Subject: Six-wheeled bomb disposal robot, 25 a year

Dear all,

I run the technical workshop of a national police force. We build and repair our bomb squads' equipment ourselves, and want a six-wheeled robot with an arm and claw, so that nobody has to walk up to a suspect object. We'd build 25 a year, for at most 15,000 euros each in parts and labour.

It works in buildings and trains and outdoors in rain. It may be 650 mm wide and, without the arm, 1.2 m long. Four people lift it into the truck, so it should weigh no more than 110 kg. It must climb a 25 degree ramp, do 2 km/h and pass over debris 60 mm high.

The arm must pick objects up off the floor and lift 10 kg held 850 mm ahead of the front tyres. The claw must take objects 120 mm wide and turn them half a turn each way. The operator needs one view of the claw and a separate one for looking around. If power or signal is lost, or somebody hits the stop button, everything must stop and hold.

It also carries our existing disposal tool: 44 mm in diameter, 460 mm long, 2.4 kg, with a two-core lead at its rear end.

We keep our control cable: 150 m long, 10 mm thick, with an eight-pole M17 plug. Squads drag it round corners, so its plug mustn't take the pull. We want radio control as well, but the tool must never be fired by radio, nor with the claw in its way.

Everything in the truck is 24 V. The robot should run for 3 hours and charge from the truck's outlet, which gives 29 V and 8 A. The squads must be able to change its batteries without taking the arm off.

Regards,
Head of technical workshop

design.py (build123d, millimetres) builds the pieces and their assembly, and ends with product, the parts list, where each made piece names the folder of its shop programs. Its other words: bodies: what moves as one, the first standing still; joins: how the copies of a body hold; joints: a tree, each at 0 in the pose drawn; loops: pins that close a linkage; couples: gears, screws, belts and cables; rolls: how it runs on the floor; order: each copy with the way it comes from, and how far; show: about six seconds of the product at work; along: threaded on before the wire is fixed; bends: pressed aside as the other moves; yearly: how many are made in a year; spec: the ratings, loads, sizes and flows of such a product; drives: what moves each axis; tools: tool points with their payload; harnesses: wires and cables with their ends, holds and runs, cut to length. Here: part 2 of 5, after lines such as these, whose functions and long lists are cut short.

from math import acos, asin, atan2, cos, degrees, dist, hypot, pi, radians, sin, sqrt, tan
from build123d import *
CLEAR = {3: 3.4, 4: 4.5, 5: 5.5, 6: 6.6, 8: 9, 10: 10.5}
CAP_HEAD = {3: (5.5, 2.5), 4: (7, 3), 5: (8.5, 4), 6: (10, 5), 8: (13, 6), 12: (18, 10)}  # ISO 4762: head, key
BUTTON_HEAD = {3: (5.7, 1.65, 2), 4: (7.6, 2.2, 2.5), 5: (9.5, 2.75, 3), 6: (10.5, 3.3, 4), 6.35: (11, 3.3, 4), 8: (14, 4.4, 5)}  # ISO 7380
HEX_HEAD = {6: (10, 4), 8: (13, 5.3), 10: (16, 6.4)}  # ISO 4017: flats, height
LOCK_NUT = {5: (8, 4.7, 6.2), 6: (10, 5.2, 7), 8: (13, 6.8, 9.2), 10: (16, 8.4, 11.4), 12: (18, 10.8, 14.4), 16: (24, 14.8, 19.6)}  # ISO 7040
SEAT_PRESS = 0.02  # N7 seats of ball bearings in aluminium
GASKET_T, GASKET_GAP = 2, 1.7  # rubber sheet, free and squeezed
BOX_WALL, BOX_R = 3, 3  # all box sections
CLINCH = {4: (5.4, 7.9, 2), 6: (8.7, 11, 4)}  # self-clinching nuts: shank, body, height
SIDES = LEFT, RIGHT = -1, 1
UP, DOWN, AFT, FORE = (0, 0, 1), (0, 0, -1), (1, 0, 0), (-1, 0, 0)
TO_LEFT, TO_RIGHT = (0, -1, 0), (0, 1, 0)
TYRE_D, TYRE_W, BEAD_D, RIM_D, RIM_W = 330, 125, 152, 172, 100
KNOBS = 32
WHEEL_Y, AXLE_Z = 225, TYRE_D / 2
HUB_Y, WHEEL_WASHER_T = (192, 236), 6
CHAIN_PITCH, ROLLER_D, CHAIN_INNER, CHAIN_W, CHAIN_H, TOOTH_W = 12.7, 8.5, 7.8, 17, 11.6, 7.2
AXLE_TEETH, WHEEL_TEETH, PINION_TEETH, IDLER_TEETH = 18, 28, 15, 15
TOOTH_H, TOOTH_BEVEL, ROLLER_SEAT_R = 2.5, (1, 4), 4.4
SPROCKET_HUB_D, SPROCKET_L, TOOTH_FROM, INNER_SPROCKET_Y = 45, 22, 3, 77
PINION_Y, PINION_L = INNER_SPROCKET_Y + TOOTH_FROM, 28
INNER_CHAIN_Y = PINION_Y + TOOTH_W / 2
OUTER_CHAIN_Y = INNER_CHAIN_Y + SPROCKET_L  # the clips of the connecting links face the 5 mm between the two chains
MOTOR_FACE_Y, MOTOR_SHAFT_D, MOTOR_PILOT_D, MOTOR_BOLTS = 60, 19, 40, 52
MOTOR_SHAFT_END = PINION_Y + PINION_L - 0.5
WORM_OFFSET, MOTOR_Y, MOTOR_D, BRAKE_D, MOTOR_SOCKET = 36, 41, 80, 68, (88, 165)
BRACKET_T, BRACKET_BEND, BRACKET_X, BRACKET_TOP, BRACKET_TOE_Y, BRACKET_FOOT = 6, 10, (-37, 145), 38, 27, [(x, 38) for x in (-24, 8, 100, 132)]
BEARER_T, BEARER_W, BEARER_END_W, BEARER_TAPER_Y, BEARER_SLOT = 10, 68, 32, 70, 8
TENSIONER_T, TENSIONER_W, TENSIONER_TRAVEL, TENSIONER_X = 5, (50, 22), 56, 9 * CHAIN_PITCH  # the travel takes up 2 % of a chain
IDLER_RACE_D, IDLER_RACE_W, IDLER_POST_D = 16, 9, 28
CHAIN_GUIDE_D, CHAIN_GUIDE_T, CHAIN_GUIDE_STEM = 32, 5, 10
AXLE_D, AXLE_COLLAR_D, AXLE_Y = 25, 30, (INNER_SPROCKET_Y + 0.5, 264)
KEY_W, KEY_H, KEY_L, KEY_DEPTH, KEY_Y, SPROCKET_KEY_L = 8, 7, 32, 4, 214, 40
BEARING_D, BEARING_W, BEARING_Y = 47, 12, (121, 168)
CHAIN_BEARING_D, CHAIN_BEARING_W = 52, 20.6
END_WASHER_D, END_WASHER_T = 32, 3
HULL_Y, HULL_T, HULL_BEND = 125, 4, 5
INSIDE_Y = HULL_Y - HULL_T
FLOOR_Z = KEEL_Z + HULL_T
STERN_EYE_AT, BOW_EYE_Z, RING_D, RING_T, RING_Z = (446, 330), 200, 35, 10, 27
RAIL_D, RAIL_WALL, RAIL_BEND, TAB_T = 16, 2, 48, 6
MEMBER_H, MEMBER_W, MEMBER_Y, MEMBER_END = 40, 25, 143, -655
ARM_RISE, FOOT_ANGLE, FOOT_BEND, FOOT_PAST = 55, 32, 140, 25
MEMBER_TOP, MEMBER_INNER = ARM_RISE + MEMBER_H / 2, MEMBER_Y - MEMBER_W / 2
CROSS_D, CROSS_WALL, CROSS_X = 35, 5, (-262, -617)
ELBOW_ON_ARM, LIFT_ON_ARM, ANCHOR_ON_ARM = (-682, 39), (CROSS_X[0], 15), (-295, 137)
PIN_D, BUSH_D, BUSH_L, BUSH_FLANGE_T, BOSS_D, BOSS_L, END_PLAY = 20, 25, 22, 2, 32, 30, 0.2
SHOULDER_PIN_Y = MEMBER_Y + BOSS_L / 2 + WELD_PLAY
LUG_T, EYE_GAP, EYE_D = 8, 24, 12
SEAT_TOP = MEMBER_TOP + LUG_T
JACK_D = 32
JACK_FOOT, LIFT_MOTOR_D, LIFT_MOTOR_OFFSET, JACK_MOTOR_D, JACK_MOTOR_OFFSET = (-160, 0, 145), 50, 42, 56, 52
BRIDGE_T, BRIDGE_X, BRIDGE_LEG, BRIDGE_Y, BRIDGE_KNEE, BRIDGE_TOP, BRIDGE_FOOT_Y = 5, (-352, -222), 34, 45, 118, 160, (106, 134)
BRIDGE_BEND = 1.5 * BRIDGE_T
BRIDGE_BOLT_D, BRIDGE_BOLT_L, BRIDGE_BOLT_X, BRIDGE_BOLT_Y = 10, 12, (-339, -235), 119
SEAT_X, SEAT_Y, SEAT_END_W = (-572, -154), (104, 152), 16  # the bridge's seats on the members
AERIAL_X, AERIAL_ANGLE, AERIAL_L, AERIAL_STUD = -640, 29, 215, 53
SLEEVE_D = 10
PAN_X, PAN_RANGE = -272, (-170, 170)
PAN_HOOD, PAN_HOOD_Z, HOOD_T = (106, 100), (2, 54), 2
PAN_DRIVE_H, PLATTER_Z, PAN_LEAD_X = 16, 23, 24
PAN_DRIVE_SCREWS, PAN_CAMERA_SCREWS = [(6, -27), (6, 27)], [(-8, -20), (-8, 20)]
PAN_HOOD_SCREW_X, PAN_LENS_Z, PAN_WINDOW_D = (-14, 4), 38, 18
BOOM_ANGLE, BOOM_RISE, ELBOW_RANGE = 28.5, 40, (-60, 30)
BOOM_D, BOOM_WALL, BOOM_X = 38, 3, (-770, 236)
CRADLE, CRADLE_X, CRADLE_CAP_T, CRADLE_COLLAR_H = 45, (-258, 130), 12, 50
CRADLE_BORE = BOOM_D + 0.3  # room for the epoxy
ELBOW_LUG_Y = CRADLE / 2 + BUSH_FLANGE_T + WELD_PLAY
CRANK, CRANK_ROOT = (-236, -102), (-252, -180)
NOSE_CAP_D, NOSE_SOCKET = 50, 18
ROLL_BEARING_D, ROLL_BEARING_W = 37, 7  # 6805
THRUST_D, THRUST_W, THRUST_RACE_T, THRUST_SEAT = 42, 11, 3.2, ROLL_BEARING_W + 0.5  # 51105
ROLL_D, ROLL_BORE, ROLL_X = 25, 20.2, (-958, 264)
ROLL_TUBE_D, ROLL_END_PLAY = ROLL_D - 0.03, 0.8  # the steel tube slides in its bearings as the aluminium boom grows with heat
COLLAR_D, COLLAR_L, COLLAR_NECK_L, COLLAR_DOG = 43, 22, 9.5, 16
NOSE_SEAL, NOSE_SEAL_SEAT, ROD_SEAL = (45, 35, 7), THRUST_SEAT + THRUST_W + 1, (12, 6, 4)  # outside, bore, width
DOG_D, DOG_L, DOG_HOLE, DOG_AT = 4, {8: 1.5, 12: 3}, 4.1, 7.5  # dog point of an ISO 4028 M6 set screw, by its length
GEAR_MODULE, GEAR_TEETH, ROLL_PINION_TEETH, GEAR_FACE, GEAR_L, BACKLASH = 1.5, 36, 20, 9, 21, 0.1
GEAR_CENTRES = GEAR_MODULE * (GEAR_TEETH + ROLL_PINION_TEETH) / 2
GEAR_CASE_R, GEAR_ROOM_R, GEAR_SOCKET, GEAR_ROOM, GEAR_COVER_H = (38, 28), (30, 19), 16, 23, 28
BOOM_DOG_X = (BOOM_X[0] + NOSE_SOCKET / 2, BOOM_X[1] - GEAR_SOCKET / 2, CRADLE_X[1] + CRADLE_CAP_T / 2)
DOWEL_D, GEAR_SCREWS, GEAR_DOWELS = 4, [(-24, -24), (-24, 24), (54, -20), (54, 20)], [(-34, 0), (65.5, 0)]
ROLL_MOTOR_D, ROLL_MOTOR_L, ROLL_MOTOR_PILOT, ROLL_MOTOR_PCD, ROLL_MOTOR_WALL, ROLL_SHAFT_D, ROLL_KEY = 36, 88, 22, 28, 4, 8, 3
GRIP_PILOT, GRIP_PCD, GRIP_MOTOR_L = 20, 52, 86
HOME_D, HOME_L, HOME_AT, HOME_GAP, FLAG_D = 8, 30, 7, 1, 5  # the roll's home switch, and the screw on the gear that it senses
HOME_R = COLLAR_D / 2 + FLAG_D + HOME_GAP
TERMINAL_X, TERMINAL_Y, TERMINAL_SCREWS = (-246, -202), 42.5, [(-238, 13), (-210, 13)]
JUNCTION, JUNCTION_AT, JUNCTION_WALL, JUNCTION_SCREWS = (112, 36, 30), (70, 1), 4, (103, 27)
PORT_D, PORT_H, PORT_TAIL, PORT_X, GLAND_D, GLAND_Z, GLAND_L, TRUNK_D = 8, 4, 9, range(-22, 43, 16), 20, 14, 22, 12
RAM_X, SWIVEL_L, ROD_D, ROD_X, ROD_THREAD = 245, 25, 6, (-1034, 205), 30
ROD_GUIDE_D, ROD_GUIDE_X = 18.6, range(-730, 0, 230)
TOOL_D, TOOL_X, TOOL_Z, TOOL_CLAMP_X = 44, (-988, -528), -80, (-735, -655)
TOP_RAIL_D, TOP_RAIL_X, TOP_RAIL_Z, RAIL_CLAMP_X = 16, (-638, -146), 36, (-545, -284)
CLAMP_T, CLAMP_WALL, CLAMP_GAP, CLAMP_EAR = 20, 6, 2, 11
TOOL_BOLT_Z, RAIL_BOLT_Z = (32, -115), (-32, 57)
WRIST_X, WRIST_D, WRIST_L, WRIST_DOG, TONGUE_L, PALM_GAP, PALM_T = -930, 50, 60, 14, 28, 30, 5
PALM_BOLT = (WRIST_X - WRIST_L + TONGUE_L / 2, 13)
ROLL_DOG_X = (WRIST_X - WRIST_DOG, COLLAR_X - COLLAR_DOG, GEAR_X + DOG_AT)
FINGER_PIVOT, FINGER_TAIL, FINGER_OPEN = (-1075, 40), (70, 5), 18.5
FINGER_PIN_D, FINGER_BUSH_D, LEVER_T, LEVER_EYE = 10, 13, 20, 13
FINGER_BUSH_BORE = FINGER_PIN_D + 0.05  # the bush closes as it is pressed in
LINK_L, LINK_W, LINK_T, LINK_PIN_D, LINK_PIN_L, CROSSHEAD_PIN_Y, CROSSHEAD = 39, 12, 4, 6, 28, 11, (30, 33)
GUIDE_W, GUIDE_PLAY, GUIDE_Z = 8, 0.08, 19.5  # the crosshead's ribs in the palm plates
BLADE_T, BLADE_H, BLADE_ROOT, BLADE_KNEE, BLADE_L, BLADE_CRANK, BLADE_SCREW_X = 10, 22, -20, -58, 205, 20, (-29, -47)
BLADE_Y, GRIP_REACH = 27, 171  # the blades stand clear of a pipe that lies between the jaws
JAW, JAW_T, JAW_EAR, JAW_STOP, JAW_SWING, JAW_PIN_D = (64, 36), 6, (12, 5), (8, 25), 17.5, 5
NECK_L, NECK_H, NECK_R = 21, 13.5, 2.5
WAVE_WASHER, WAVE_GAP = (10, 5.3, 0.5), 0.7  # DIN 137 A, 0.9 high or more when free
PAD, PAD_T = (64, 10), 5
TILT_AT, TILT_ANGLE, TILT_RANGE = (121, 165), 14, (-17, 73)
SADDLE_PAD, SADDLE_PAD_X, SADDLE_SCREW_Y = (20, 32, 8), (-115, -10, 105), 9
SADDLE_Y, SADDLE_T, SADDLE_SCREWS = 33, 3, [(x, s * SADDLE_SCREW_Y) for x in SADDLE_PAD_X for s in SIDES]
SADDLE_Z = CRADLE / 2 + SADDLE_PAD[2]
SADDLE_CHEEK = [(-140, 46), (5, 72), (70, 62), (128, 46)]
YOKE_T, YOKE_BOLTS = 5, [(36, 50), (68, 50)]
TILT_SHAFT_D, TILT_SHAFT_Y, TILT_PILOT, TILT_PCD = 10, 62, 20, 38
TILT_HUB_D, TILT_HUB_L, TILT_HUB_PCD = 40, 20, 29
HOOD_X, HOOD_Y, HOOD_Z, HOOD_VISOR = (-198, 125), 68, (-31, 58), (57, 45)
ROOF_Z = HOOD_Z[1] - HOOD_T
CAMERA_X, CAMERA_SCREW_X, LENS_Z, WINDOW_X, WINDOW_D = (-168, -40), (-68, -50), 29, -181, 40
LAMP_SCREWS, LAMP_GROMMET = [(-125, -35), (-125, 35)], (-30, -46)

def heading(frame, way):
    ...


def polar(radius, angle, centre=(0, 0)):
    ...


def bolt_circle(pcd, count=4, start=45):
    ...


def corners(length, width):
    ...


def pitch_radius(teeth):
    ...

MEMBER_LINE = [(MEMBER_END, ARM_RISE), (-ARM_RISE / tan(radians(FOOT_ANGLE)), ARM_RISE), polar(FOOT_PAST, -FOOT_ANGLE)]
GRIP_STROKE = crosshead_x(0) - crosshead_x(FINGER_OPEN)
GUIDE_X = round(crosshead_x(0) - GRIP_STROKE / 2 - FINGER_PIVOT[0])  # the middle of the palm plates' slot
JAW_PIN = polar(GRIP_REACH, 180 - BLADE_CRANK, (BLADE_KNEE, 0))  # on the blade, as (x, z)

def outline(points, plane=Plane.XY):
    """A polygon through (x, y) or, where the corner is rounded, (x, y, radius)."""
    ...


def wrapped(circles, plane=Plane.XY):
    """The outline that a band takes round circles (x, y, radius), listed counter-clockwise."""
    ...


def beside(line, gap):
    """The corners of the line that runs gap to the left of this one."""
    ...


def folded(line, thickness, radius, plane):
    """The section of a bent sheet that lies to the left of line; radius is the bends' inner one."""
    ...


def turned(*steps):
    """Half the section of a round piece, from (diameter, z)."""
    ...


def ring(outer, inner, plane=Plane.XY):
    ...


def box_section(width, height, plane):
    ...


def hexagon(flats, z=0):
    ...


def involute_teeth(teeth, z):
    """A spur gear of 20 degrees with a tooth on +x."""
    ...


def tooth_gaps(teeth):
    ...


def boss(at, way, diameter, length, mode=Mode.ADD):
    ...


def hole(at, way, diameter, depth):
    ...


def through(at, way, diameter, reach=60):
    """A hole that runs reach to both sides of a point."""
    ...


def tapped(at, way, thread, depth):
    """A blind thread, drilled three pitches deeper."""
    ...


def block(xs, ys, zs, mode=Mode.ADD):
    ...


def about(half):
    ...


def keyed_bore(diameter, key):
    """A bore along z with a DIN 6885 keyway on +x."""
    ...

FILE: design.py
def make_axle():
    """z runs outboard from the robot's middle plane. Bearing seats k5, hub seats g6."""
    slip, seat, collar, step = AXLE_D - 0.02, AXLE_D + 0.01, BEARING_Y[1] + BEARING_W, HUB_Y[1] - 2
    with BuildPart() as axle:
        revolve(turned((0, AXLE_Y[0]), (slip - 2, AXLE_Y[0]), (slip, AXLE_Y[0] + 1), (slip, BEARING_Y[0] - 1), (seat, BEARING_Y[0]), (seat, collar), (AXLE_COLLAR_D - 1.4, collar),
                       (AXLE_COLLAR_D, collar + 1.5), (AXLE_COLLAR_D, HUB_Y[0]), (slip, HUB_Y[0]), (slip, step - 1), (slip - 2, step),
                       (16, step), (16, AXLE_Y[1] - 1.5), (13, AXLE_Y[1]), (0, AXLE_Y[1])), Axis.Z)
        with BuildSketch(Plane.YZ.offset(AXLE_D / 2 - KEY_DEPTH)):
            with Locations((0, KEY_Y)):
                SlotOverall(KEY_L, KEY_W, rotation=90)
            with Locations((0, AXLE_Y[0])):
                SlotOverall(2 * SPROCKET_KEY_L, KEY_W, rotation=90)
        extrude(amount=KEY_H, mode=Mode.SUBTRACT)
        tapped((0, 0, AXLE_Y[0]), UP, 8, 20)
    return axle.part


def make_bearing_spacer():
    with BuildPart() as spacer:
        extrude(ring(AXLE_COLLAR_D, AXLE_D + 0.2), BEARING_Y[1] - BEARING_Y[0] - CHAIN_BEARING_W)
    return spacer.part


def make_end_washer():
    with BuildPart() as washer:
        extrude(ring(END_WASHER_D, 8.4), END_WASHER_T)
    return washer.part


def motor_bracket(side):
    """Its long foot stands on both bearers. Origin on the robot's middle plane, in line with the gearmotor's shaft."""
    foot, face = FLOOR_Z + BEARER_T - AXLE_Z, side * (MOTOR_FACE_Y + BRACKET_T)
    fore, aft = BRACKET_X
    with BuildPart() as bracket:
        extrude(folded([(side * BRACKET_TOE_Y, foot), (face, foot), (face, BRACKET_TOP)][::side], BRACKET_T, BRACKET_BEND, Plane.YZ.offset(fore)), aft - fore, dir=AFT)
        extrude(outline([(-fore, BRACKET_TOP), (aft, foot + 32), (aft, BRACKET_TOP)], Plane.XZ), HULL_Y, both=True, mode=Mode.SUBTRACT)
        through((0, face, 0), TO_RIGHT, MOTOR_PILOT_D + 0.3, 10)
        for x, z in corners(MOTOR_BOLTS, MOTOR_BOLTS):
            through((x, face, z), TO_RIGHT, CLEAR[6], 10)
        for x, y in BRACKET_FOOT:
            through((x, side * y, foot), UP, 6, 10)
    return bracket.part


def make_left_motor_bracket():
    return motor_bracket(LEFT)


def make_right_motor_bracket():
    return motor_bracket(RIGHT)


def sprocket_blank(teeth, bore, length, start=TOOTH_FROM):
    """The rim begins at z = start. The nose at the hub's far end clears a bearing's outer ring."""
    tip, (side, deep) = round(2 * (pitch_radius(teeth) + TOOTH_H)), TOOTH_BEVEL
    with BuildPart() as blank:
        revolve(turned((bore, start), (tip - 2 * deep, start), (tip, start + side), (tip, start + TOOTH_W - side), (tip - 2 * deep, start + TOOTH_W), (bore, start + TOOTH_W)), Axis.Z)
        if length:
            revolve(turned((bore + 1, 0), (SPROCKET_HUB_D, 0), (SPROCKET_HUB_D, length - 1), (31, length - 1), (31, length), (bore + 1, length), (bore, length - 0.5), (bore, 0.5)), Axis.Z)
    return blank.part


def sprocket(teeth, bore, key, length, start=TOOTH_FROM):
    with BuildPart() as wheel:
        add(sprocket_blank(teeth, bore, length, start))
        extrude(tooth_gaps(teeth), length, dir=UP, mode=Mode.SUBTRACT)
        keyed_bore(bore, key)
    return wheel.part


def make_sprocket():
    return sprocket(AXLE_TEETH, AXLE_D, KEY_W, SPROCKET_L)


def make_front_sprocket():
    return sprocket(AXLE_TEETH, AXLE_D, KEY_W, 2 * SPROCKET_L)


def make_chain_wheel():
    return sprocket(WHEEL_TEETH, AXLE_D, KEY_W, SPROCKET_L)


def make_tensioner():
    """Slides up the wall with its idler until the chain is taut. It spreads the idler's load and covers the wall's slot all the way."""
    middle, tips = (0, 0, TENSIONER_W[0] / 2), [(x, 0, TENSIONER_W[1] / 2) for x in about(TENSIONER_TRAVEL)]
    with BuildPart() as plate:
        extrude(wrapped([tips[0], middle, tips[1], middle]), TENSIONER_T, dir=UP)
        through((0, 0, 0), UP, CLEAR[10])
    return plate.part


def idler_post(chain_y):
    """Stands on the tensioner; its nose bears on the idler's inner ring."""
    high = INSIDE_Y - TENSIONER_T - chain_y - IDLER_RACE_W / 2
    with BuildPart() as post:
        revolve(turned((CLEAR[10], 0), (IDLER_POST_D, 0), (IDLER_POST_D, high - 2), (IDLER_RACE_D, high), (CLEAR[10], high)), Axis.Z)
    return post.part


def make_front_idler_post():
    return idler_post(INNER_CHAIN_Y)


def make_rear_idler_post():
    return idler_post(OUTER_CHAIN_Y)


def make_chain_guide():
    """Keeps a slack chain off the floor beam."""
    stem = CHAIN_GUIDE_STEM + 0.1
    with BuildPart() as guide:
        revolve(turned((0, -8), (stem - 1, -8), (stem, -7), (stem, 0), (CHAIN_GUIDE_D, 0), (CHAIN_GUIDE_D, CHAIN_GUIDE_T - 2), (CHAIN_GUIDE_D - 10, CHAIN_GUIDE_T), (0, CHAIN_GUIDE_T)), Axis.Z)
    return guide.part


# ================================================================ Lower arm

def make_arm_member():
    with BuildPart() as member:
        with BuildLine() as path:
            FilletPolyline([(x, 0, z) for x, z in MEMBER_LINE], radius=FOOT_BEND)
        sweep(box_section(MEMBER_W, MEMBER_H, Plane.YZ.shift_origin((0, 0, ARM_RISE)).offset(MEMBER_END)), path.wire())
        through((0, 0, 0), TO_RIGHT, BOSS_D + 0.2)
        through((AERIAL_X, 0, ARM_RISE), UP, SLEEVE_D + 0.2)
    return member.part


def make_bridge_seat():
    """Takes the bridge's fitted bolts beside a member, which so needs no hole, and doubles it for as far as it is bent hard. y runs outboard from the member's axis."""
    inner, outer = [y - MEMBER_Y for y in SEAT_Y]
    fore, aft, tip = BRIDGE_X[0] - 4, BRIDGE_X[1] + 4, outer - SEAT_END_W
    with BuildPart() as seat:
        extrude(outline([(SEAT_X[0], tip, 6), (fore, inner, 20), (aft, inner, 20), (SEAT_X[1], tip, 6), (SEAT_X[1], outer, 6), (SEAT_X[0], outer, 6)]), LUG_T / 2, both=True)
        for x in BRIDGE_BOLT_X:
            through((x, BRIDGE_BOLT_Y - MEMBER_Y, 0), UP, BRIDGE_BOLT_D)
    return seat.part


def make_bolt_sleeve():
    """Bonded in; it keeps the aerial's stud from crushing the member."""
    with BuildPart() as sleeve:
        extrude(ring(SLEEVE_D, CLEAR[6]), MEMBER_H / 2, both=True)
    return sleeve.part


def make_arm_boss():
    with BuildPart() as sleeve:
        extrude(ring(BOSS_D, BUSH_D), BOSS_L / 2, both=True)
        chamfer(sleeve.edges().filter_by(GeomType.CIRCLE), 0.5)
    return sleeve.part


def make_cross_tube():
    with BuildPart() as tube:
        extrude(ring(CROSS_D, CROSS_D - 2 * CROSS_WALL, Plane.XZ), MEMBER_INNER, both=True)
        for s in SIDES:
            hole((0, s * 100, 0), DOWN, 4, CROSS_D)  # vents
    return tube.part


def arm_lug(pin, cross_x, bore, eye):
    x, z = pin[0] - cross_x, pin[1] - ARM_RISE
    with BuildPart() as lug:
        extrude(wrapped([(0, 0, CROSS_D / 2 + LUG_T), (x, z, eye)], Plane.XZ), LUG_T / 2, both=True)
        through((0, 0, 0), TO_RIGHT, CROSS_D + 0.3)
        through((x, 0, z), TO_RIGHT, bore)
    return lug.part


def make_lift_lug():
    return arm_lug(LIFT_ON_ARM, CROSS_X[0], EYE_D, 16)


def make_elbow_lug():
    return arm_lug(ELBOW_ON_ARM, CROSS_X[1], PIN_D, 20)


def make_pivot_bush():
    press = BUSH_D + 0.05
    with BuildPart() as bush:
        revolve(turned((PIN_D + 1, -BUSH_FLANGE_T), (BOSS_D, -BUSH_FLANGE_T), (BOSS_D, 0), (press, 0), (press, BUSH_L - 1), (press - 0.8, BUSH_L),
                       (PIN_D + 1, BUSH_L), (PIN_D, BUSH_L - 0.5), (PIN_D, 0.5 - BUSH_FLANGE_T)), Axis.Z)
    return bush.part


def pivot_pin(half):
    with BuildPart() as pin:
        Cylinder((PIN_D - 0.06) / 2, 2 * half)
        chamfer(pin.edges().filter_by(GeomType.CIRCLE), 1)
        for s in SIDES:
            tapped((0, 0, s * half), (0, 0, -s), 8, 20)
    return pin.part


def make_shoulder_pin():
    return pivot_pin(SHOULDER_PIN_Y)


def make_elbow_pin():
    return pivot_pin(ELBOW_LUG_Y + LUG_T)


def make_bridge():
    """Four legs on the arm's seats carry the elbow jack's anchor and the small camera. Feet and seats are reamed together, so the bolts' shoulders take the shear."""
    half = [(BRIDGE_FOOT_Y[1], SEAT_TOP), (BRIDGE_FOOT_Y[0], SEAT_TOP), (BRIDGE_Y, BRIDGE_KNEE), (BRIDGE_Y, BRIDGE_TOP - BRIDGE_T)]
    fore, aft = BRIDGE_X
    with BuildPart() as bridge:
        extrude(folded([(-y, z) for y, z in half] + half[::-1], BRIDGE_T, BRIDGE_BEND, Plane.YZ.offset(fore)), aft - fore, dir=AFT)
        for s in SIDES:
            leg = Vector(0, s * (BRIDGE_FOOT_Y[0] - BRIDGE_Y), SEAT_TOP - BRIDGE_KNEE).normalized()
            with BuildSketch(Plane(origin=Vector((fore + aft) / 2, s * BRIDGE_Y, BRIDGE_KNEE) + leg * 16, x_dir=leg, z_dir=leg.cross(Vector(AFT)))):
                RectangleRounded(130, aft - fore - 2 * BRIDGE_LEG, 20, align=(Align.MIN, Align.CENTER))
            extrude(amount=25, both=True, mode=Mode.SUBTRACT)
        extrude(outline([(fore, BRIDGE_KNEE + 10), (fore + BRIDGE_LEG, BRIDGE_TOP - 14), (fore + BRIDGE_LEG, BRIDGE_TOP), (fore, BRIDGE_TOP)], Plane.XZ), BRIDGE_Y + 5, both=True, mode=Mode.SUBTRACT)
        through((ANCHOR_ON_ARM[0], 0, ANCHOR_ON_ARM[1]), TO_RIGHT, EYE_D + 0.5)
        for x in BRIDGE_BOLT_X:
            for s in SIDES:
                through((x, s * BRIDGE_BOLT_Y, SEAT_TOP), UP, BRIDGE_BOLT_D, BRIDGE_T)
        through((PAN_X + PAN_LEAD_X, 0, BRIDGE_TOP), UP, 22, 5)
        for x, y in PAN_DRIVE_SCREWS:
            through((PAN_X + x, y, BRIDGE_TOP), UP, CLEAR[4], 5)
    return bridge.part


def make_bridge_boss():
    with BuildPart() as spacer:
        extrude(ring(20, EYE_D + 0.2), BRIDGE_Y - EYE_GAP / 2)
        chamfer(spacer.edges().filter_by(GeomType.CIRCLE).group_by(Axis.Z)[-1], 0.5)
    return spacer.part


def hood_end(x, way, half, zs):
    """The end wall of a folded hood, bent down from its roof at x; it faces along way."""
    bend = 2 * HOOD_T
    line = [(x, zs[0]), (x, zs[1]), (x - way * 10, zs[1])][::way]
    extrude(folded(line, HOOD_T, HOOD_T, Plane.XZ), half - bend - 1, both=True)
    block((x, x - way * HOOD_T), about(half - HOOD_T - 0.4), (zs[0], zs[1] - bend - 1))
    for s in SIDES:
        block((x, x - way * 10), (s * half, s * (half - HOOD_T)), (zs[0], zs[1] - bend - 1))


def hood_channel(xs, half, zs):
    extrude(folded([(half, zs[0]), (half, zs[1]), (-half, zs[1]), (-half, zs[0])], HOOD_T, HOOD_T, Plane.YZ.offset(xs[0])), xs[1] - xs[0], dir=AFT)


def make_pan_hood():
    end, half = PAN_HOOD[0] / 2, PAN_HOOD[1] / 2
    with BuildPart() as hood:
        hood_channel(about(end - 2 * HOOD_T - 1), half, PAN_HOOD_Z)
        for way in SIDES:
            hood_end(way * end, way, half, PAN_HOOD_Z)
        through((-end, 0, PAN_LENS_Z - 2), AFT, PAN_WINDOW_D, 5)
        for x in PAN_HOOD_SCREW_X:
            through((x, 0, PAN_LENS_Z), TO_RIGHT, CLEAR[4])
    return hood.part


def make_pan_chassis():
    half = PAN_HOOD[1] / 2 - HOOD_T
    with BuildPart() as chassis:
        extrude(folded([(-half, PAN_LENS_Z + 7), (-half, PLATTER_Z), (half, PLATTER_Z), (half, PAN_LENS_Z + 7)], HOOD_T, HOOD_T, Plane.YZ.offset(PAN_HOOD_SCREW_X[0] - 8)), 34, dir=AFT)
        for x in PAN_HOOD_SCREW_X:
            through((x, 0, PAN_LENS_Z), TO_RIGHT, CLINCH[4][0])
        for x, y in PAN_CAMERA_SCREWS:
            through((x, y, PLATTER_Z), UP, CLEAR[4])
    return chassis.part


def window(diameter):
    with BuildPart() as pane:
        boss((0, 0, 0), UP, diameter + 9, HOOD_T)
    return pane.part


def make_pan_window():
    return window(PAN_WINDOW_D)


# ================================================================ Boom and wrist

def make_boom_tube():
    """Bonded into the welded cradle, so that it keeps its temper where it is bent hardest."""
    with BuildPart() as tube:
        extrude(ring(BOOM_D, BOOM_D - 2 * BOOM_WALL, Plane.YZ.offset(BOOM_X[0])), BOOM_X[1] - BOOM_X[0])
        for x in BOOM_DOG_X:
            through((x, 0, 0), UP, DOG_HOLE)
    return tube.part


def make_cradle_tube():
    with BuildPart() as cradle:
        extrude(box_section(CRADLE, CRADLE, Plane.YZ.offset(CRADLE_X[0])), CRADLE_X[1] - CRADLE_X[0])
        for x, y in SADDLE_SCREWS:
            hole((x, y, 0), UP, CLEAR[5], CRADLE)  # room for the tap under the pads
        for x, z in TERMINAL_SCREWS + [(JUNCTION_AT[0] + x, JUNCTION_AT[1] + z) for x, z in corners(*JUNCTION_SCREWS)]:
            hole((x, 0, z), TO_RIGHT, 3, CRADLE)
    return cradle.part


def junction_room():
    with BuildSketch() as room:
        SlotOverall(*[size - 2 * JUNCTION_WALL for size in JUNCTION[:2]])
    return room.sketch


def junction_plan():
    with BuildSketch() as plan:
        RectangleRounded(*JUNCTION[:2], 4)
        with Locations(corners(*JUNCTION_SCREWS)):
            Circle(CLEAR[3] / 2, mode=Mode.SUBTRACT)
    return plan.sketch


def make_junction_box():
    """The trunk enters by a gland, and each of its cores goes to one pin of five sockets. The cradle's side closes it at z = 0."""
    length, _, high = JUNCTION
    with BuildPart() as box:
        extrude(junction_plan(), high)
        extrude(junction_room(), high - JUNCTION_WALL, mode=Mode.SUBTRACT)
        for x in PORT_X:
            hole((x, 0, high), DOWN, PORT_D, JUNCTION_WALL)
        hole((-length / 2, 0, GLAND_Z), AFT, GLAND_D, 3 * JUNCTION_WALL)
    return box.part


def make_junction_gasket():
    with BuildPart() as gasket:
        extrude(junction_plan(), GASKET_T)
        extrude(junction_room(), GASKET_T, mode=Mode.SUBTRACT)
    return gasket.part


def make_saddle_pad():
    with BuildPart() as pad:
        with BuildSketch():
            RectangleRounded(*SADDLE_PAD[:2], 3)
            with Locations([(0, y) for y in about(SADDLE_SCREW_Y)]):
                Circle(5 / 2, mode=Mode.SUBTRACT)
        extrude(amount=SADDLE_PAD[2])
    return pad.part


def cradle_end(height):
    with BuildSketch() as sketch:
        RectangleRounded(CRADLE, height, BOX_R)
        Circle(CRADLE_BORE / 2, mode=Mode.SUBTRACT)
    return sketch.sketch


def make_cradle_cap():
    with BuildPart() as cap:
        extrude(cradle_end(CRADLE), CRADLE_CAP_T)
    return cap.part


def make_cradle_collar():
    """The cradle's rear end: its set screws locate the boom tube where that is bent least."""
    with BuildPart() as collar:
        extrude(cradle_end(CRADLE_COLLAR_H), CRADLE_CAP_T)
        through((0, 0, CRADLE_CAP_T / 2), TO_RIGHT, 6)
    return collar.part


def make_pivot_block():
    top = BOOM_RISE - CRADLE / 2
    with BuildPart() as pivot:
        extrude(wrapped([(0, 0, 18), (26, top, 0), (-26, top, 0)]), CRADLE / 2, both=True)
        Hole(BUSH_D / 2)
        chamfer([e for e in pivot.edges().filter_by(GeomType.CIRCLE) if e.radius < 15], 0.5)
    return pivot.part


def make_crank_plate():
    with BuildPart() as crank:
        extrude(wrapped([(*CRANK, 15), (CRANK_ROOT[1], -CRADLE / 2, 0), (CRANK_ROOT[0], -CRADLE / 2, 0)], Plane.XZ), LUG_T / 2, both=True)
        through((CRANK[0], 0, CRANK[1]), TO_RIGHT, EYE_D)
    return crank.part


def make_nose_cap():
    """z = 0 is the boom tube's end, on which the radial bearing stops. The thrust bearing ahead of that takes the claw's pull, and a lip seal shuts both in."""
    socket, seat, skirt, end = BOOM_D + 0.1, ROLL_BEARING_D - SEAT_PRESS, THRUST_D + 1, NOSE_SEAL_SEAT + NOSE_SEAL[2] + 0.5
    with BuildPart() as cap:
        revolve(turned((socket + 1, -NOSE_SOCKET), (NOSE_CAP_D - 1, -NOSE_SOCKET), (NOSE_CAP_D, 0.5 - NOSE_SOCKET), (NOSE_CAP_D, end - 0.5), (NOSE_CAP_D - 1, end),
                       (NOSE_SEAL[0] + 1, end), (NOSE_SEAL[0], end - 0.5), (NOSE_SEAL[0], NOSE_SEAL_SEAT), (skirt, NOSE_SEAL_SEAT),
                       (skirt, THRUST_SEAT), (seat + 1, THRUST_SEAT), (seat, THRUST_SEAT - 0.5), (seat, 0), (socket, 0), (socket, 0.5 - NOSE_SOCKET)), Axis.Z)
        through((0, 0, -NOSE_SOCKET / 2), TO_RIGHT, 6)
    return cap.part


def gear_case(radii, z=0):
    return wrapped([(0, 0, radii[0]), (GEAR_CENTRES, 0, radii[1])], Plane.XY.offset(z))


def make_gear_plate():
    """Sits on the boom's tail and carries the roll bearing and the roll motor; z = 0 is the joint with the cover."""
    thick = ROLL_BEARING_W + GEAR_SOCKET
    with BuildPart() as plate:
        extrude(gear_case(GEAR_CASE_R), thick, dir=DOWN)
        through((0, 0, 0), UP, ROLL_BEARING_D - SEAT_PRESS)
        hole((0, 0, -thick), UP, BOOM_D + 0.1, GEAR_SOCKET)
        through((GEAR_CENTRES, 0, 0), UP, ROLL_MOTOR_PILOT + 0.1)
        hole((GEAR_CENTRES, 0, -thick), UP, ROLL_MOTOR_D + 1, thick - ROLL_MOTOR_WALL)
        for x, y in bolt_circle(ROLL_MOTOR_PCD):
            through((GEAR_CENTRES + x, y, 0), UP, CLEAR[3], 6)
        for x, y in GEAR_SCREWS:
            tapped((x, y, 0), DOWN, 4, 14)
        for x, y in GEAR_DOWELS:
            hole((x, y, 0), DOWN, DOWEL_D - 0.02, thick)
        through((0, 0, GEAR_SOCKET / 2 - thick), TO_RIGHT, 6)
    return plate.part


def make_gear_cover():
    with BuildPart() as cover:
        extrude(gear_case(GEAR_CASE_R), GEAR_COVER_H, dir=UP)
        extrude(gear_case(GEAR_ROOM_R), GEAR_ROOM, dir=UP, mode=Mode.SUBTRACT)
        through((0, 0, 0), UP, GRIP_PILOT + 0.1)
        for x, y in GEAR_SCREWS:
            through((x, y, 0), UP, CLEAR[4])
        for x, y in GEAR_DOWELS:
            through((x, y, 0), UP, DOWEL_D + 0.02)
        for x, y in bolt_circle(GRIP_PCD, start=0):
            hole((x, y, GEAR_ROOM), UP, 4, 10)
        hole((0, 0, HOME_AT), TO_RIGHT, HOME_D, HOME_R + HOME_L)
    return cover.part


def make_roll_tube():
    """The set screws' holes lie at its sides, where the claw's load bends it least."""
    with BuildPart() as tube:
        extrude(ring(ROLL_TUBE_D, ROLL_BORE, Plane.YZ.offset(ROLL_X[0])), ROLL_X[1] - ROLL_X[0])
        for x in ROLL_DOG_X:
            through((x, 0, 0), TO_RIGHT, DOG_HOLE)
    return tube.part


def roll_hub(length, nose, neck=1, lead_in=0.2):
    """A hub on the roll tube, whose nose bears on a bearing's turning ring."""
    bore = ROLL_D + 0.03
    return turned((bore + 0.6, 0), (nose - lead_in, 0), (nose, lead_in), (nose, neck), (COLLAR_D - 1, neck), (COLLAR_D, neck + 0.5), (COLLAR_D, length), (bore, length), (bore, 0.3))


def make_roll_collar():
    """The nose seal runs on its neck."""
    with BuildPart() as collar:
        revolve(roll_hub(COLLAR_L, NOSE_SEAL[1], COLLAR_NECK_L, 1), Axis.Z)
        through((0, 0, COLLAR_DOG), AFT, 6)
    return collar.part


def make_roll_gear():
    """z = 0 is the rear bearing's face. The nose stands off it by the tube's end play, and meets it when the tube slides forward."""
    with BuildPart() as gear:
        extrude(involute_teeth(GEAR_TEETH, GEAR_L - GEAR_FACE), GEAR_FACE, dir=UP)
        through((0, 0, 0), UP, COLLAR_D - 2)
        revolve(Pos(0, 0, ROLL_END_PLAY) * roll_hub(GEAR_L - ROLL_END_PLAY, 28.6), Axis.Z)
        through((0, 0, DOG_AT), AFT, 6)
        hole((0, 0, HOME_AT), TO_RIGHT, FLAG_D, COLLAR_D / 2)
    return gear.part


def make_roll_pinion():
    with BuildPart() as pinion:
        extrude(involute_teeth(ROLL_PINION_TEETH, GEAR_L - GEAR_FACE), GEAR_FACE, dir=UP)
        boss((0, 0, 2), UP, 20, GEAR_L - GEAR_FACE - 2)
        keyed_bore(ROLL_SHAFT_D, ROLL_KEY)
        hole((0, 0, 7), TO_RIGHT, 4, 12)
    return pinion.part


def make_pull_rod():
    with BuildPart() as rod:
        boss((0, 0, 0), UP, ROD_D, ROD_X[1] - ROD_X[0])
        chamfer(rod.edges().filter_by(GeomType.CIRCLE), 0.5)
    return rod.part


def make_rod_guide():
    """Keeps the rod from buckling when the claw pries, which the board limits to 700 N in the rod."""
    with BuildPart() as guide:
        extrude(ring(ROD_GUIDE_D, ROD_D + 0.1), 6, both=True)
        chamfer(guide.edges().filter_by(GeomType.CIRCLE).sort_by(SortBy.RADIUS)[-2:], 1)
        hole((0, 0, 0), AFT, 3, ROD_GUIDE_D)
    return guide.part


def boom_clamp(other_z, other_d, bolts):
    """Holds a second tube beside the boom; each bore is slit and has its screw. x is across, y up, z along the boom."""
    bores = [(0, BOOM_D), (other_z, other_d)]
    with BuildPart() as clamp:
        with BuildSketch() as plan:
            with Locations((0, sum(bolts) / 2)):
                RectangleRounded(2 * CLAMP_EAR, max(bolts) - min(bolts) + 16, 2)
            for z, diameter in bores:
                with Locations((0, z)):
                    Circle(diameter / 2 + CLAMP_WALL)
            fillet([v for v in plan.vertices() if abs(abs(v.X) - CLAMP_EAR) < 0.01 and min(bolts) < v.Y < max(bolts)], 4.2)
        extrude(amount=CLAMP_T / 2, both=True)
        for (z, diameter), bolt in zip(bores, bolts):
            through((0, z, 0), UP, diameter)
            block(about(CLAMP_GAP / 2), (z, 2 * bolt - z), about(CLAMP_T), Mode.SUBTRACT)
            through((0, bolt, 0), AFT, CLEAR[6])
    return clamp.part


def make_tool_clamp():
    return boom_clamp(TOOL_Z, TOOL_D, TOOL_BOLT_Z)


def make_rail_clamp():
    return boom_clamp(TOP_RAIL_Z, TOP_RAIL_D, RAIL_BOLT_Z)


def make_top_rail():
    with BuildPart() as rail:
        extrude(ring(TOP_RAIL_D, TOP_RAIL_D - 2 * RAIL_WALL), TOP_RAIL_X[1] - TOP_RAIL_X[0])
    return rail.part


# ================================================================ Claw

def make_wrist_hub():
    socket, depth = ROLL_D + 0.03, WRIST_X - ROLL_X[0]
    with BuildPart() as hub:
        revolve(turned((socket + 1, 0), (WRIST_D - 10, 0), (WRIST_D, 5), (WRIST_D, WRIST_L), (ROD_D + 0.3, WRIST_L), (ROD_D + 0.3, depth), (socket, depth), (socket, 0.5)), Axis.Z)
        for s in SIDES:
            block(about(WRIST_D), (s * PALM_GAP / 2, s * WRIST_D), (WRIST_L - TONGUE_L, WRIST_L), Mode.SUBTRACT)
            through((s * PALM_BOLT[1], 0, WRIST_X - PALM_BOLT[0]), TO_RIGHT, 6.2)
        through((0, 0, WRIST_DOG), AFT, 6)
        hole((0, 0, WRIST_L), DOWN, ROD_SEAL[0], ROD_SEAL[2])
    return hub.part


def make_palm_plate():
    """Origin between the fingers' pivots."""
    root, bolt = WRIST_X - WRIST_L + TONGUE_L - FINGER_PIVOT[0], PALM_BOLT[0] - FINGER_PIVOT[0]
    edge = [(root - 4, 20, 4), (FINGER_TAIL[0] - 6, 28, 22), (0, FINGER_PIVOT[1], LEVER_EYE)]
    with BuildPart() as palm:
        extrude(wrapped(edge + [(x, -y, r) for x, y, r in edge[::-1]]), PALM_T, dir=UP)
        for s in SIDES:
            through((0, s * FINGER_PIVOT[1], 0), UP, FINGER_PIN_D)
            through((bolt, s * PALM_BOLT[1], 0), UP, 6.2)
        with BuildSketch():
            with Locations((GUIDE_X, 0)):
                SlotOverall(round(CROSSHEAD[0] + GRIP_STROKE) + 2, GUIDE_W)
        extrude(amount=PALM_T, mode=Mode.SUBTRACT)
    return palm.part


def make_finger_lever():
    """Origin on the pivot; x aft, y outward."""
    face = BLADE_Y + BLADE_T / 2 - FINGER_PIVOT[1]
    with BuildPart() as lever:
        with BuildSketch() as plan:
            Circle(LEVER_EYE)
            add(wrapped([(BLADE_KNEE + 4, face + 2, 2), (0, face + 10, 10), (BLADE_KNEE + 4, face + 13, 2)]))
            add(wrapped([(0, 0, 8), (*FINGER_TAIL, 7)]))
            fillet(plan.vertices().filter_by_position(Axis.X, *about(LEVER_EYE)), 8)
        extrude(amount=LEVER_T / 2, both=True)
        through((0, 0, 0), UP, FINGER_BUSH_D)
        through((*FINGER_TAIL, 0), UP, LINK_PIN_D + 0.05)
        for x in BLADE_SCREW_X:
            tapped((x, face, 0), TO_RIGHT, 5, 12)
    return lever.part


def make_finger_bush():
    press, flange = FINGER_BUSH_D + 0.04, (PALM_GAP - LEVER_T) / 2 - 0.1
    with BuildPart() as bush:
        revolve(turned((FINGER_BUSH_BORE, -flange), (18, -flange), (18, 0), (press, 0), (press, 8.4), (press - 0.6, 9), (FINGER_BUSH_BORE, 9)), Axis.Z)
    return bush.part


def make_finger_blade(neck=NECK_H):
    """Cranked upward, so that it lies nearly level when the boom reaches for the ground."""
    line = [(BLADE_ROOT, 0), (BLADE_KNEE, 0), polar(BLADE_L, 180 - BLADE_CRANK, (BLADE_KNEE, 0))]
    under, over = beside(line, BLADE_H / 2), beside(line, -BLADE_H / 2)
    with BuildPart() as blade:
        extrude(outline([under[0], (*under[1], 40), (*beside(line, 9)[2], 5), (*beside(line, -9)[2], 5), (*over[1], 20), over[0]], Plane.XZ), BLADE_T / 2, both=True)
        for x in BLADE_SCREW_X:
            through((x, 0, 0), TO_RIGHT, CLEAR[5])
        x, z = JAW_PIN
        for s in SIDES:
            block((x - s * NECK_L / 2, x + s * NECK_L), about(BLADE_T), (z + s * neck / 2, z + s * BLADE_H), Mode.SUBTRACT)  # level seats for the jaw's ears
            fillet(blade.edges().filter_by(Axis.Y).sort_by_distance((x - s * NECK_L / 2, 0, z + s * neck / 2))[0], NECK_R)
        through((x, 0, z), UP, JAW_PIN_D + 0.05)
    return blade.part

def jaw(side):
    """Swivels on the blade until it lies flat on what it grips. Origin on its pin; the post at its toe keeps the tips from spreading."""
    out, face = (0, side, 0), side * (PAD_T - BLADE_Y)
    plane = Plane((0, face, 0), heading(Rot(0, BLADE_CRANK, 0), FORE), out)
    with BuildPart() as part:
        with BuildSketch(plane):
            RectangleRounded(*JAW, 4)
        extrude(amount=JAW_T)
        boss(plane.from_local_coords((JAW_STOP[1], 0)), out, JAW_STOP[0], abs(face) - BLADE_T / 2)
        for z in (-NECK_H / 2 - JAW_EAR[1], NECK_H / 2 + WAVE_GAP):
            block(about(JAW_EAR[0] / 2), (face, side * JAW_EAR[0] / 2), (z, z + JAW_EAR[1]))
        through((0, 0, 0), UP, JAW_PIN_D - 0.02)
    return part.part


def make_left_jaw():
    return jaw(LEFT)


def make_right_jaw():
    return jaw(RIGHT)


def make_finger_pad():
    """Two on each jaw: a pipe beds in the groove between them."""
    with BuildPart() as pad:
        with BuildSketch(Plane.XZ):
            RectangleRounded(*PAD, 4)
        extrude(amount=PAD_T / 2, both=True)
    return pad.part


def make_finger_link():
    with BuildPart() as link:
        extrude(wrapped([(0, 0, LINK_W / 2), (LINK_L, 0, LINK_W / 2)]), LINK_T / 2, both=True)
        for x in (0, LINK_L):
            through((x, 0, 0), UP, LINK_PIN_D - 0.02)
    return link.part


def make_crosshead():
    """Its ribs run in the palm plates, so a load on one finger doesn't bend the pull rod."""
    with BuildPart() as head:
        with BuildSketch():
            RectangleRounded(*CROSSHEAD, 4)
            with Locations((0, -CROSSHEAD_PIN_Y), (0, CROSSHEAD_PIN_Y)):
                Circle((LINK_PIN_D + 0.05) / 2, mode=Mode.SUBTRACT)
        extrude(amount=LEVER_T / 2, both=True)
        with BuildSketch():
            SlotOverall(CROSSHEAD[0] - 1, GUIDE_W - GUIDE_PLAY)
        extrude(amount=GUIDE_Z, both=True)
        through((0, 0, 0), AFT, ROD_D)
    return head.part


# ================================================================ Main camera

def make_camera_saddle():
    base, top = SADDLE_Z, max(z for _, z in SADDLE_CHEEK)
    fore, aft = SADDLE_CHEEK[0][0], SADDLE_CHEEK[-1][0]
    with BuildPart() as saddle:
        extrude(folded([(-SADDLE_Y, top), (-SADDLE_Y, base), (SADDLE_Y, base), (SADDLE_Y, top)], SADDLE_T, 4, Plane.YZ.offset(fore)), aft - fore, dir=AFT)
        extrude(outline([SADDLE_CHEEK[0], *[(*p, 20) for p in SADDLE_CHEEK[1:-1]], SADDLE_CHEEK[-1], (aft, top + 5), (fore, top + 5)], Plane.XZ), SADDLE_Y, both=True, mode=Mode.SUBTRACT)
        for x, y in SADDLE_SCREWS:
            through((x, y, base), UP, CLEAR[5])
        for x, z in YOKE_BOLTS:
            through((x, 0, z), TO_RIGHT, CLEAR[5])
    return saddle.part


def make_yoke_plate():
    with BuildPart() as yoke:
        extrude(wrapped([(*YOKE_BOLTS[0], 14), (*YOKE_BOLTS[1], 14), (*TILT_AT, 28)], Plane.XZ), YOKE_T / 2, both=True)
        through((TILT_AT[0], 0, TILT_AT[1]), TO_RIGHT, TILT_PILOT + 0.3)
        for x, z in YOKE_BOLTS + [(TILT_AT[0] + x, TILT_AT[1] + z) for x, z in bolt_circle(TILT_PCD, 3, 90)]:
            through((x, 0, z), TO_RIGHT, CLEAR[5])
    return yoke.part


def make_tilt_hub():
    """z = 0 lies on the hood's side."""
    with BuildPart() as hub:
        revolve(turned((TILT_SHAFT_D, 0), (TILT_HUB_D - 1, 0), (TILT_HUB_D, 0.5), (TILT_HUB_D, 7), (20, 7), (20, TILT_HUB_L - 0.5), (19, TILT_HUB_L), (TILT_SHAFT_D + 1, TILT_HUB_L), (TILT_SHAFT_D, TILT_HUB_L - 0.5)), Axis.Z)
        for x, y in bolt_circle(TILT_HUB_PCD, 3, 60):
            through((x, y, 0), UP, 4)
        hole((0, 0, 14), AFT, 4, 12)
    return hub.part


def make_camera_hood():
    fore, aft = HOOD_X
    with BuildPart() as hood:
        hood_channel((fore, aft - 2 * HOOD_T - 1), HOOD_Y, HOOD_Z)
        hood_end(aft, 1, HOOD_Y, HOOD_Z)
        extrude(outline([(fore, HOOD_Z[0]), (fore + HOOD_VISOR[0], HOOD_Z[0]), (fore, HOOD_Z[0] + HOOD_VISOR[1])], Plane.XZ), HOOD_Y, both=True, mode=Mode.SUBTRACT)
        for x, z in bolt_circle(TILT_HUB_PCD, 3, 60):
            through((x, 0, z), TO_RIGHT, CLEAR[4], HOOD_Y)
        for x in CAMERA_SCREW_X:
            through((x, 0, ROOF_Z), UP, 7, 5)
        for x, y in LAMP_SCREWS:
            through((x, y, ROOF_Z), UP, CLEAR[6], 5)
        through((*LAMP_GROMMET, ROOF_Z), UP, 12, 5)
    return hood.part


def make_window_plate():
    with BuildPart() as plate:
        half, top = HOOD_Y - HOOD_T, ROOF_Z - LENS_Z
        extrude(outline([(-half, -top), (half, -top), (half, top, 3), (-half, top, 3)]), HOOD_T, dir=UP)
        through((0, 0, 0), UP, WINDOW_D)
    return plate.part


def make_camera_window():
    return window(WINDOW_D)


# ================================================================ Standard parts

def shank(d, length):
    return [(0, -length), (d - 1, -length), (d, 0.5 - length), (d, 0)]


def make_cap_screw(d, length):
    head, key = CAP_HEAD[d]
    with BuildPart() as screw:
        revolve(turned(*shank(d, length), (head, 0), (head, 0.9 * d), (0.9 * head, d), (0, d)), Axis.Z)
        extrude(hexagon(key, d / 2), d, mode=Mode.SUBTRACT)
    return screw.part


def make_button_screw(d, length):
    head, high, key = BUTTON_HEAD[d]
    with BuildPart() as screw:
        revolve(turned(*shank(d, length), (head, 0), (head, 0.15 * high), (0.85 * head, 0.55 * high), (0.5 * head, high), (0, high)), Axis.Z)
        extrude(hexagon(key, 0.3 * high), high, mode=Mode.SUBTRACT)
    return screw.part


def make_hex_bolt(d, length):
    with BuildPart() as bolt:
        revolve(turned(*shank(d, length), (0, 0)), Axis.Z)
        extrude(hexagon(HEX_HEAD[d][0]), HEX_HEAD[d][1])
    return bolt.part


def make_set_screw(d, length):
    with BuildPart() as screw:
        revolve(turned(*shank(d, length), (0, 0)), Axis.Z)
        extrude(hexagon(d / 2, -d / 2), d, mode=Mode.SUBTRACT)
    return screw.part


def make_dog_screw(length):
    """ISO 4028 M6: its shoulder draws up on a tube, and its dog enters a hole in it."""
    shoulder = DOG_L[length] - length
    with BuildPart() as screw:
        revolve(turned((0, -length), (DOG_D, -length), (DOG_D, shoulder), *shank(6, -shoulder)[1:], (0, 0)), Axis.Z)
        extrude(hexagon(3, -3), 3, mode=Mode.SUBTRACT)
    return screw.part


def make_shoulder_screw(d, length, thread, tail):
    """ISO 7379, shoulder f9."""
    with BuildPart() as screw:
        revolve(turned(*shank(thread, length + tail)[:3], (thread, -length), (d - 0.05, -length), (d - 0.05, 0), (d + 6, 0), (d + 6, d - 4), (d + 4, d - 3), (0, d - 3)), Axis.Z)
        extrude(hexagon(d / 2, 3), d, mode=Mode.SUBTRACT)
    return screw.part


def make_lock_nut(d):
    flats, body, high = LOCK_NUT[d]
    with BuildPart() as nut:
        extrude(hexagon(flats), body)
        revolve(turned((0, body), (0.94 * flats, body), (0.8 * flats, high), (0, high)), Axis.Z)
        through((0, 0, 0), UP, d)
    return nut.part


def make_clinch_nut(d):
    neck, body, high = CLINCH[d]
    with BuildPart() as nut:
        revolve(turned((d, -0.9), (neck, -0.9), (neck, 0), (body, 0), (body, high), (d, high)), Axis.Z)
    return nut.part


def make_threaded_rod(d, length):
    with BuildPart() as rod:
        revolve(turned(*shank(d, length), (0, 0)), Axis.Z)
    return rod.part


def make_thin_nut(d, flats, high):
    with BuildPart() as nut:
        extrude(hexagon(flats), high)
        through((0, 0, 0), UP, d)
    return nut.part


def make_ring(outer, inner, width):
    """A washer, a bearing's ring or a shaft seal."""
    with BuildPart() as part:
        extrude(ring(outer, inner), width)
    return part.part


def make_wave_washer():
    """Bowed as it sits between the blade and the jaw's upper ear."""
    outer, inner, thickness = WAVE_WASHER
    rise = WAVE_GAP - thickness
    radius = (outer**2 / 4 + rise**2) / (2 * rise)
    with BuildPart() as washer:
        extrude(ring(outer, inner), 2 * WAVE_GAP, both=True)
        with BuildSketch(Plane.XZ):
            with Locations((0, rise - radius)):
                Circle(radius + thickness)
                Circle(radius, mode=Mode.SUBTRACT)
        extrude(amount=outer, both=True, mode=Mode.INTERSECT)
    return washer.part


def make_bearing_ring(outer, inner, width, seat):
    with BuildPart() as race:
        extrude(ring(outer, inner), width)
        chamfer([e for e in race.edges().filter_by(GeomType.CIRCLE) if abs(2 * e.radius - seat) < 0.01], 0.5)
    return race.part


def make_dowel(d, length):
    with BuildPart() as pin:
        boss((0, 0, 0), UP, d, length)
        chamfer(pin.edges().filter_by(GeomType.CIRCLE), d / 10)
    return pin.part


def make_key(width, height, length):
    with BuildPart() as key:
        with BuildSketch(Plane.YZ):
            SlotOverall(length, width, rotation=90)
        extrude(amount=height)
    return key.part


def make_sprocket_key():
    """DIN 6885 AB: square at z = 0, round at its other end."""
    with BuildPart() as key:
        add(make_key(KEY_W, KEY_H, 2 * SPROCKET_KEY_L))
        split(bisect_by=Plane.XY)
    return key.part


def make_eye_bolt():
    with BuildPart() as eye:
        revolve(turned(*shank(10, 20), (25, 0), (25, 8), (16, 12), (0, 12)), Axis.Z)
        with Locations((0, 0, RING_Z)):
            Torus(RING_D / 2, RING_T / 2, rotation=(90, 0, 0))
    return eye.part


# ================================================================ Bought units

def make_tyre():
    """A hollow casing with seven staggered rows of knobs, each as (across, radius, lean)."""
    bead = RIM_W / 2 - 5
    outer = [(BEAD_D, bead), (RIM_D + 1, bead), (RIM_D + 8, bead + 8), (226, TYRE_W / 2 + 1, 30), (268, 58), (296, 45), (312, 23), (TYRE_D - 13, 0)]
    inner = [(BEAD_D, bead - 9), (RIM_D + 4, bead - 7), (226, TYRE_W / 2 - 7), (262, 50), (284, 39), (TYRE_D - 29, 0)]
    knobs = [(0, TYRE_D / 2, 0), (23, 162, 13), (45, 154, 32), (60, 138, 64)]
    rows = [(s * z, radius, s * lean, k % 2 / 2) for k, (z, radius, lean) in enumerate(knobs) for s in SIDES[:k + 1]]
    with BuildPart() as tyre:
        revolve(turned(*outer, *[(d, -z, *r) for d, z, *r in outer[-2::-1] + inner[:-1]], *inner[::-1]), Axis.Z)
        with Locations([Rot(0, 0, 360 * (k + shift) / KNOBS) * Pos(radius, 0, z) * Rot(0, -lean, 0) for z, radius, lean, shift in rows for k in range(KNOBS)]):
            Box(11, 18, 16, align=(Align.MAX, Align.CENTER, Align.CENTER))
    return tyre.part


def make_rim():
    lip, hub = RIM_W / 2, [y - WHEEL_Y for y in HUB_Y]
    half = [(36, 7), (62, 7), (76, 1.5), (118, 1.5, 4), (124, 19, 4), (BEAD_D - 3, 25, 4), (BEAD_D - 3, lip - 3.5, 3), (RIM_D - 6, lip - 3.5), (RIM_D - 3, lip), (RIM_D, lip),
            (RIM_D, lip - 5), (BEAD_D, lip - 5), (BEAD_D, 23.5), (127, 17.5)]
    with BuildPart() as rim:
        revolve(turned(*half, (121, 0), *[(d, -z, *r) for d, z, *r in half[::-1]]), Axis.Z)
        boss((0, 0, hub[0]), UP, 38, hub[1] - hub[0])
        keyed_bore(AXLE_D, KEY_W)
        boss((0, 61, 10), (0, -1, 1), 7, 26)  # valve
    return rim.part


def make_idler():
    """With its bearing's outer ring. z = 0 is the chain's middle."""
    with BuildPart() as idler:
        add(sprocket_blank(IDLER_TEETH, IDLER_RACE_D + 0.1, 0, -TOOTH_W / 2))
        extrude(tooth_gaps(IDLER_TEETH), TOOTH_W, both=True, mode=Mode.SUBTRACT)
    return idler.part


def make_chain(small, large, centres, links):
    """A closed roller chain from a sprocket at the origin to one at +x."""
    r0, r1 = pitch_radius(small), pitch_radius(large)
    lean = degrees(asin((r1 - r0) / centres))
    on_large, on_small = large * (90 + lean) / 360, small * (90 - lean) / 360
    a, b = Vector(polar(r1, 90 + lean, (centres, 0))), Vector(polar(r0, 90 + lean))
    first = large / 4 % 1

    def roller(n):
        if n > links / 2:
            x, z = roller(links - n)
            return x, -z
        if n <= on_large:
            return polar(r1, 360 * n / large, (centres, 0))
        if n >= links / 2 - on_small:
            return polar(r0, 180 - 360 * (links / 2 - n) / small)
        return tuple(a + (b - a) * ((n - on_large) / (links / 2 - on_large - on_small)))[:2]

    rollers = [roller(first + n) for n in range(links)]
    with BuildPart() as chain:
        with BuildSketch(Plane.XZ.offset(CHAIN_INNER / 2), Plane.XZ.offset(-CHAIN_W / 2)):
            add(wrapped([(0, 0, r0 + 4), (centres, 0, r1 + 4)]))
            add(wrapped([(0, 0, r0 - 4), (centres, 0, r1 - 4)]), mode=Mode.SUBTRACT)
            with Locations(rollers):
                Circle(CHAIN_H / 2)
        extrude(amount=(CHAIN_W - CHAIN_INNER) / 2)
        with Locations([(x, 0, z) for x, z in rollers]):
            Cylinder(ROLLER_D / 2, CHAIN_INNER + 1, rotation=(90, 0, 0))
    return chain.part


def make_gearmotor(side):
    """Worm gearbox, upright motor and brake. Origin on the robot's middle plane, in line with the shaft."""
    with BuildPart() as unit:
        block((-38, 70), (side * 9, side * MOTOR_FACE_Y), (-42, 56))
        fillet(unit.edges().filter_by(Axis.Y), 10)
        boss((0, side * MOTOR_FACE_Y, 0), (0, side, 0), MOTOR_PILOT_D, 3)
        boss((WORM_OFFSET, side * MOTOR_Y, 56), UP, MOTOR_D, 140)
        boss((WORM_OFFSET, side * MOTOR_Y, 196), UP, BRAKE_D, 30)
        block((WORM_OFFSET - 14, WORM_OFFSET + 14), (side * MOTOR_Y, side * (MOTOR_SOCKET[0] + 8)), (MOTOR_SOCKET[1], MOTOR_SOCKET[1] + 25))  # terminal box
        hole((0, side * 30, 0), (0, side, 0), 25.1, 50)
        for x, z in corners(MOTOR_BOLTS, MOTOR_BOLTS):
            hole((x, side * MOTOR_FACE_Y, z), (0, -side, 0), 6, 14)
    return unit.part


def make_gearmotor_shaft():
    end = MOTOR_SHAFT_END
    with BuildPart() as shaft:
        revolve(turned((0, 30.1), (25, 30.1), (25, PINION_Y), (MOTOR_SHAFT_D - 0.02, PINION_Y), (MOTOR_SHAFT_D - 0.02, end - 1), (MOTOR_SHAFT_D - 2, end), (0, end)), Axis.Z)
        block((0, MOTOR_SHAFT_D / 2 + 2.5), about(3), (PINION_Y + 2, end - 3))  # its key
        hole((0, 0, end), DOWN, 8, 20)
    return shaft.part


def jack_eye():
    boss((0.2 - EYE_GAP / 2, 0, 0), AFT, 26, EYE_GAP - 0.4)
    through((0, 0, 0), AFT, EYE_D + 0.05, 15)


def make_lift_jack():
    with BuildPart() as jack:
        block(about(EYE_GAP / 2 - 0.2), about(12), (0, 22))
        jack_eye()
        extrude(wrapped([(0, 0, 30), (LIFT_MOTOR_OFFSET, 0, 26)], Plane.XY.offset(22)), 60, dir=UP)
        boss((0, 0, 82), UP, JACK_D, 365)
        hole((0, 0, 82), UP, 20.1, 400)
    return jack.part


def make_elbow_jack():
    """A travelling-screw jack: the screw draws back into the rear tube."""
    with BuildPart() as jack:
        block(about(EYE_GAP / 2 - 0.2), about(9), (0, 22))
        jack_eye()
        boss((0, 0, 20), UP, 30, 342)
        extrude(wrapped([(0, 0, 34), (JACK_MOTOR_OFFSET, 0, 30)], Plane.XY.offset(195)), 58, dir=UP)
        boss((0, 0, 253), UP, 44, 18)
        hole((0, 0, 24), UP, 20.1, 400)
    return jack.part


def make_jack_motor(diameter):
    with BuildPart() as motor:
        boss((0, 0, 0), UP, diameter, 100)
        fillet(motor.edges().sort_by(Axis.Z)[-1], 6)
    return motor.part


def make_jack_rod(length):
    with BuildPart() as rod:
        boss((0, 0, 0), DOWN, 20, length)
        jack_eye()
    return rod.part
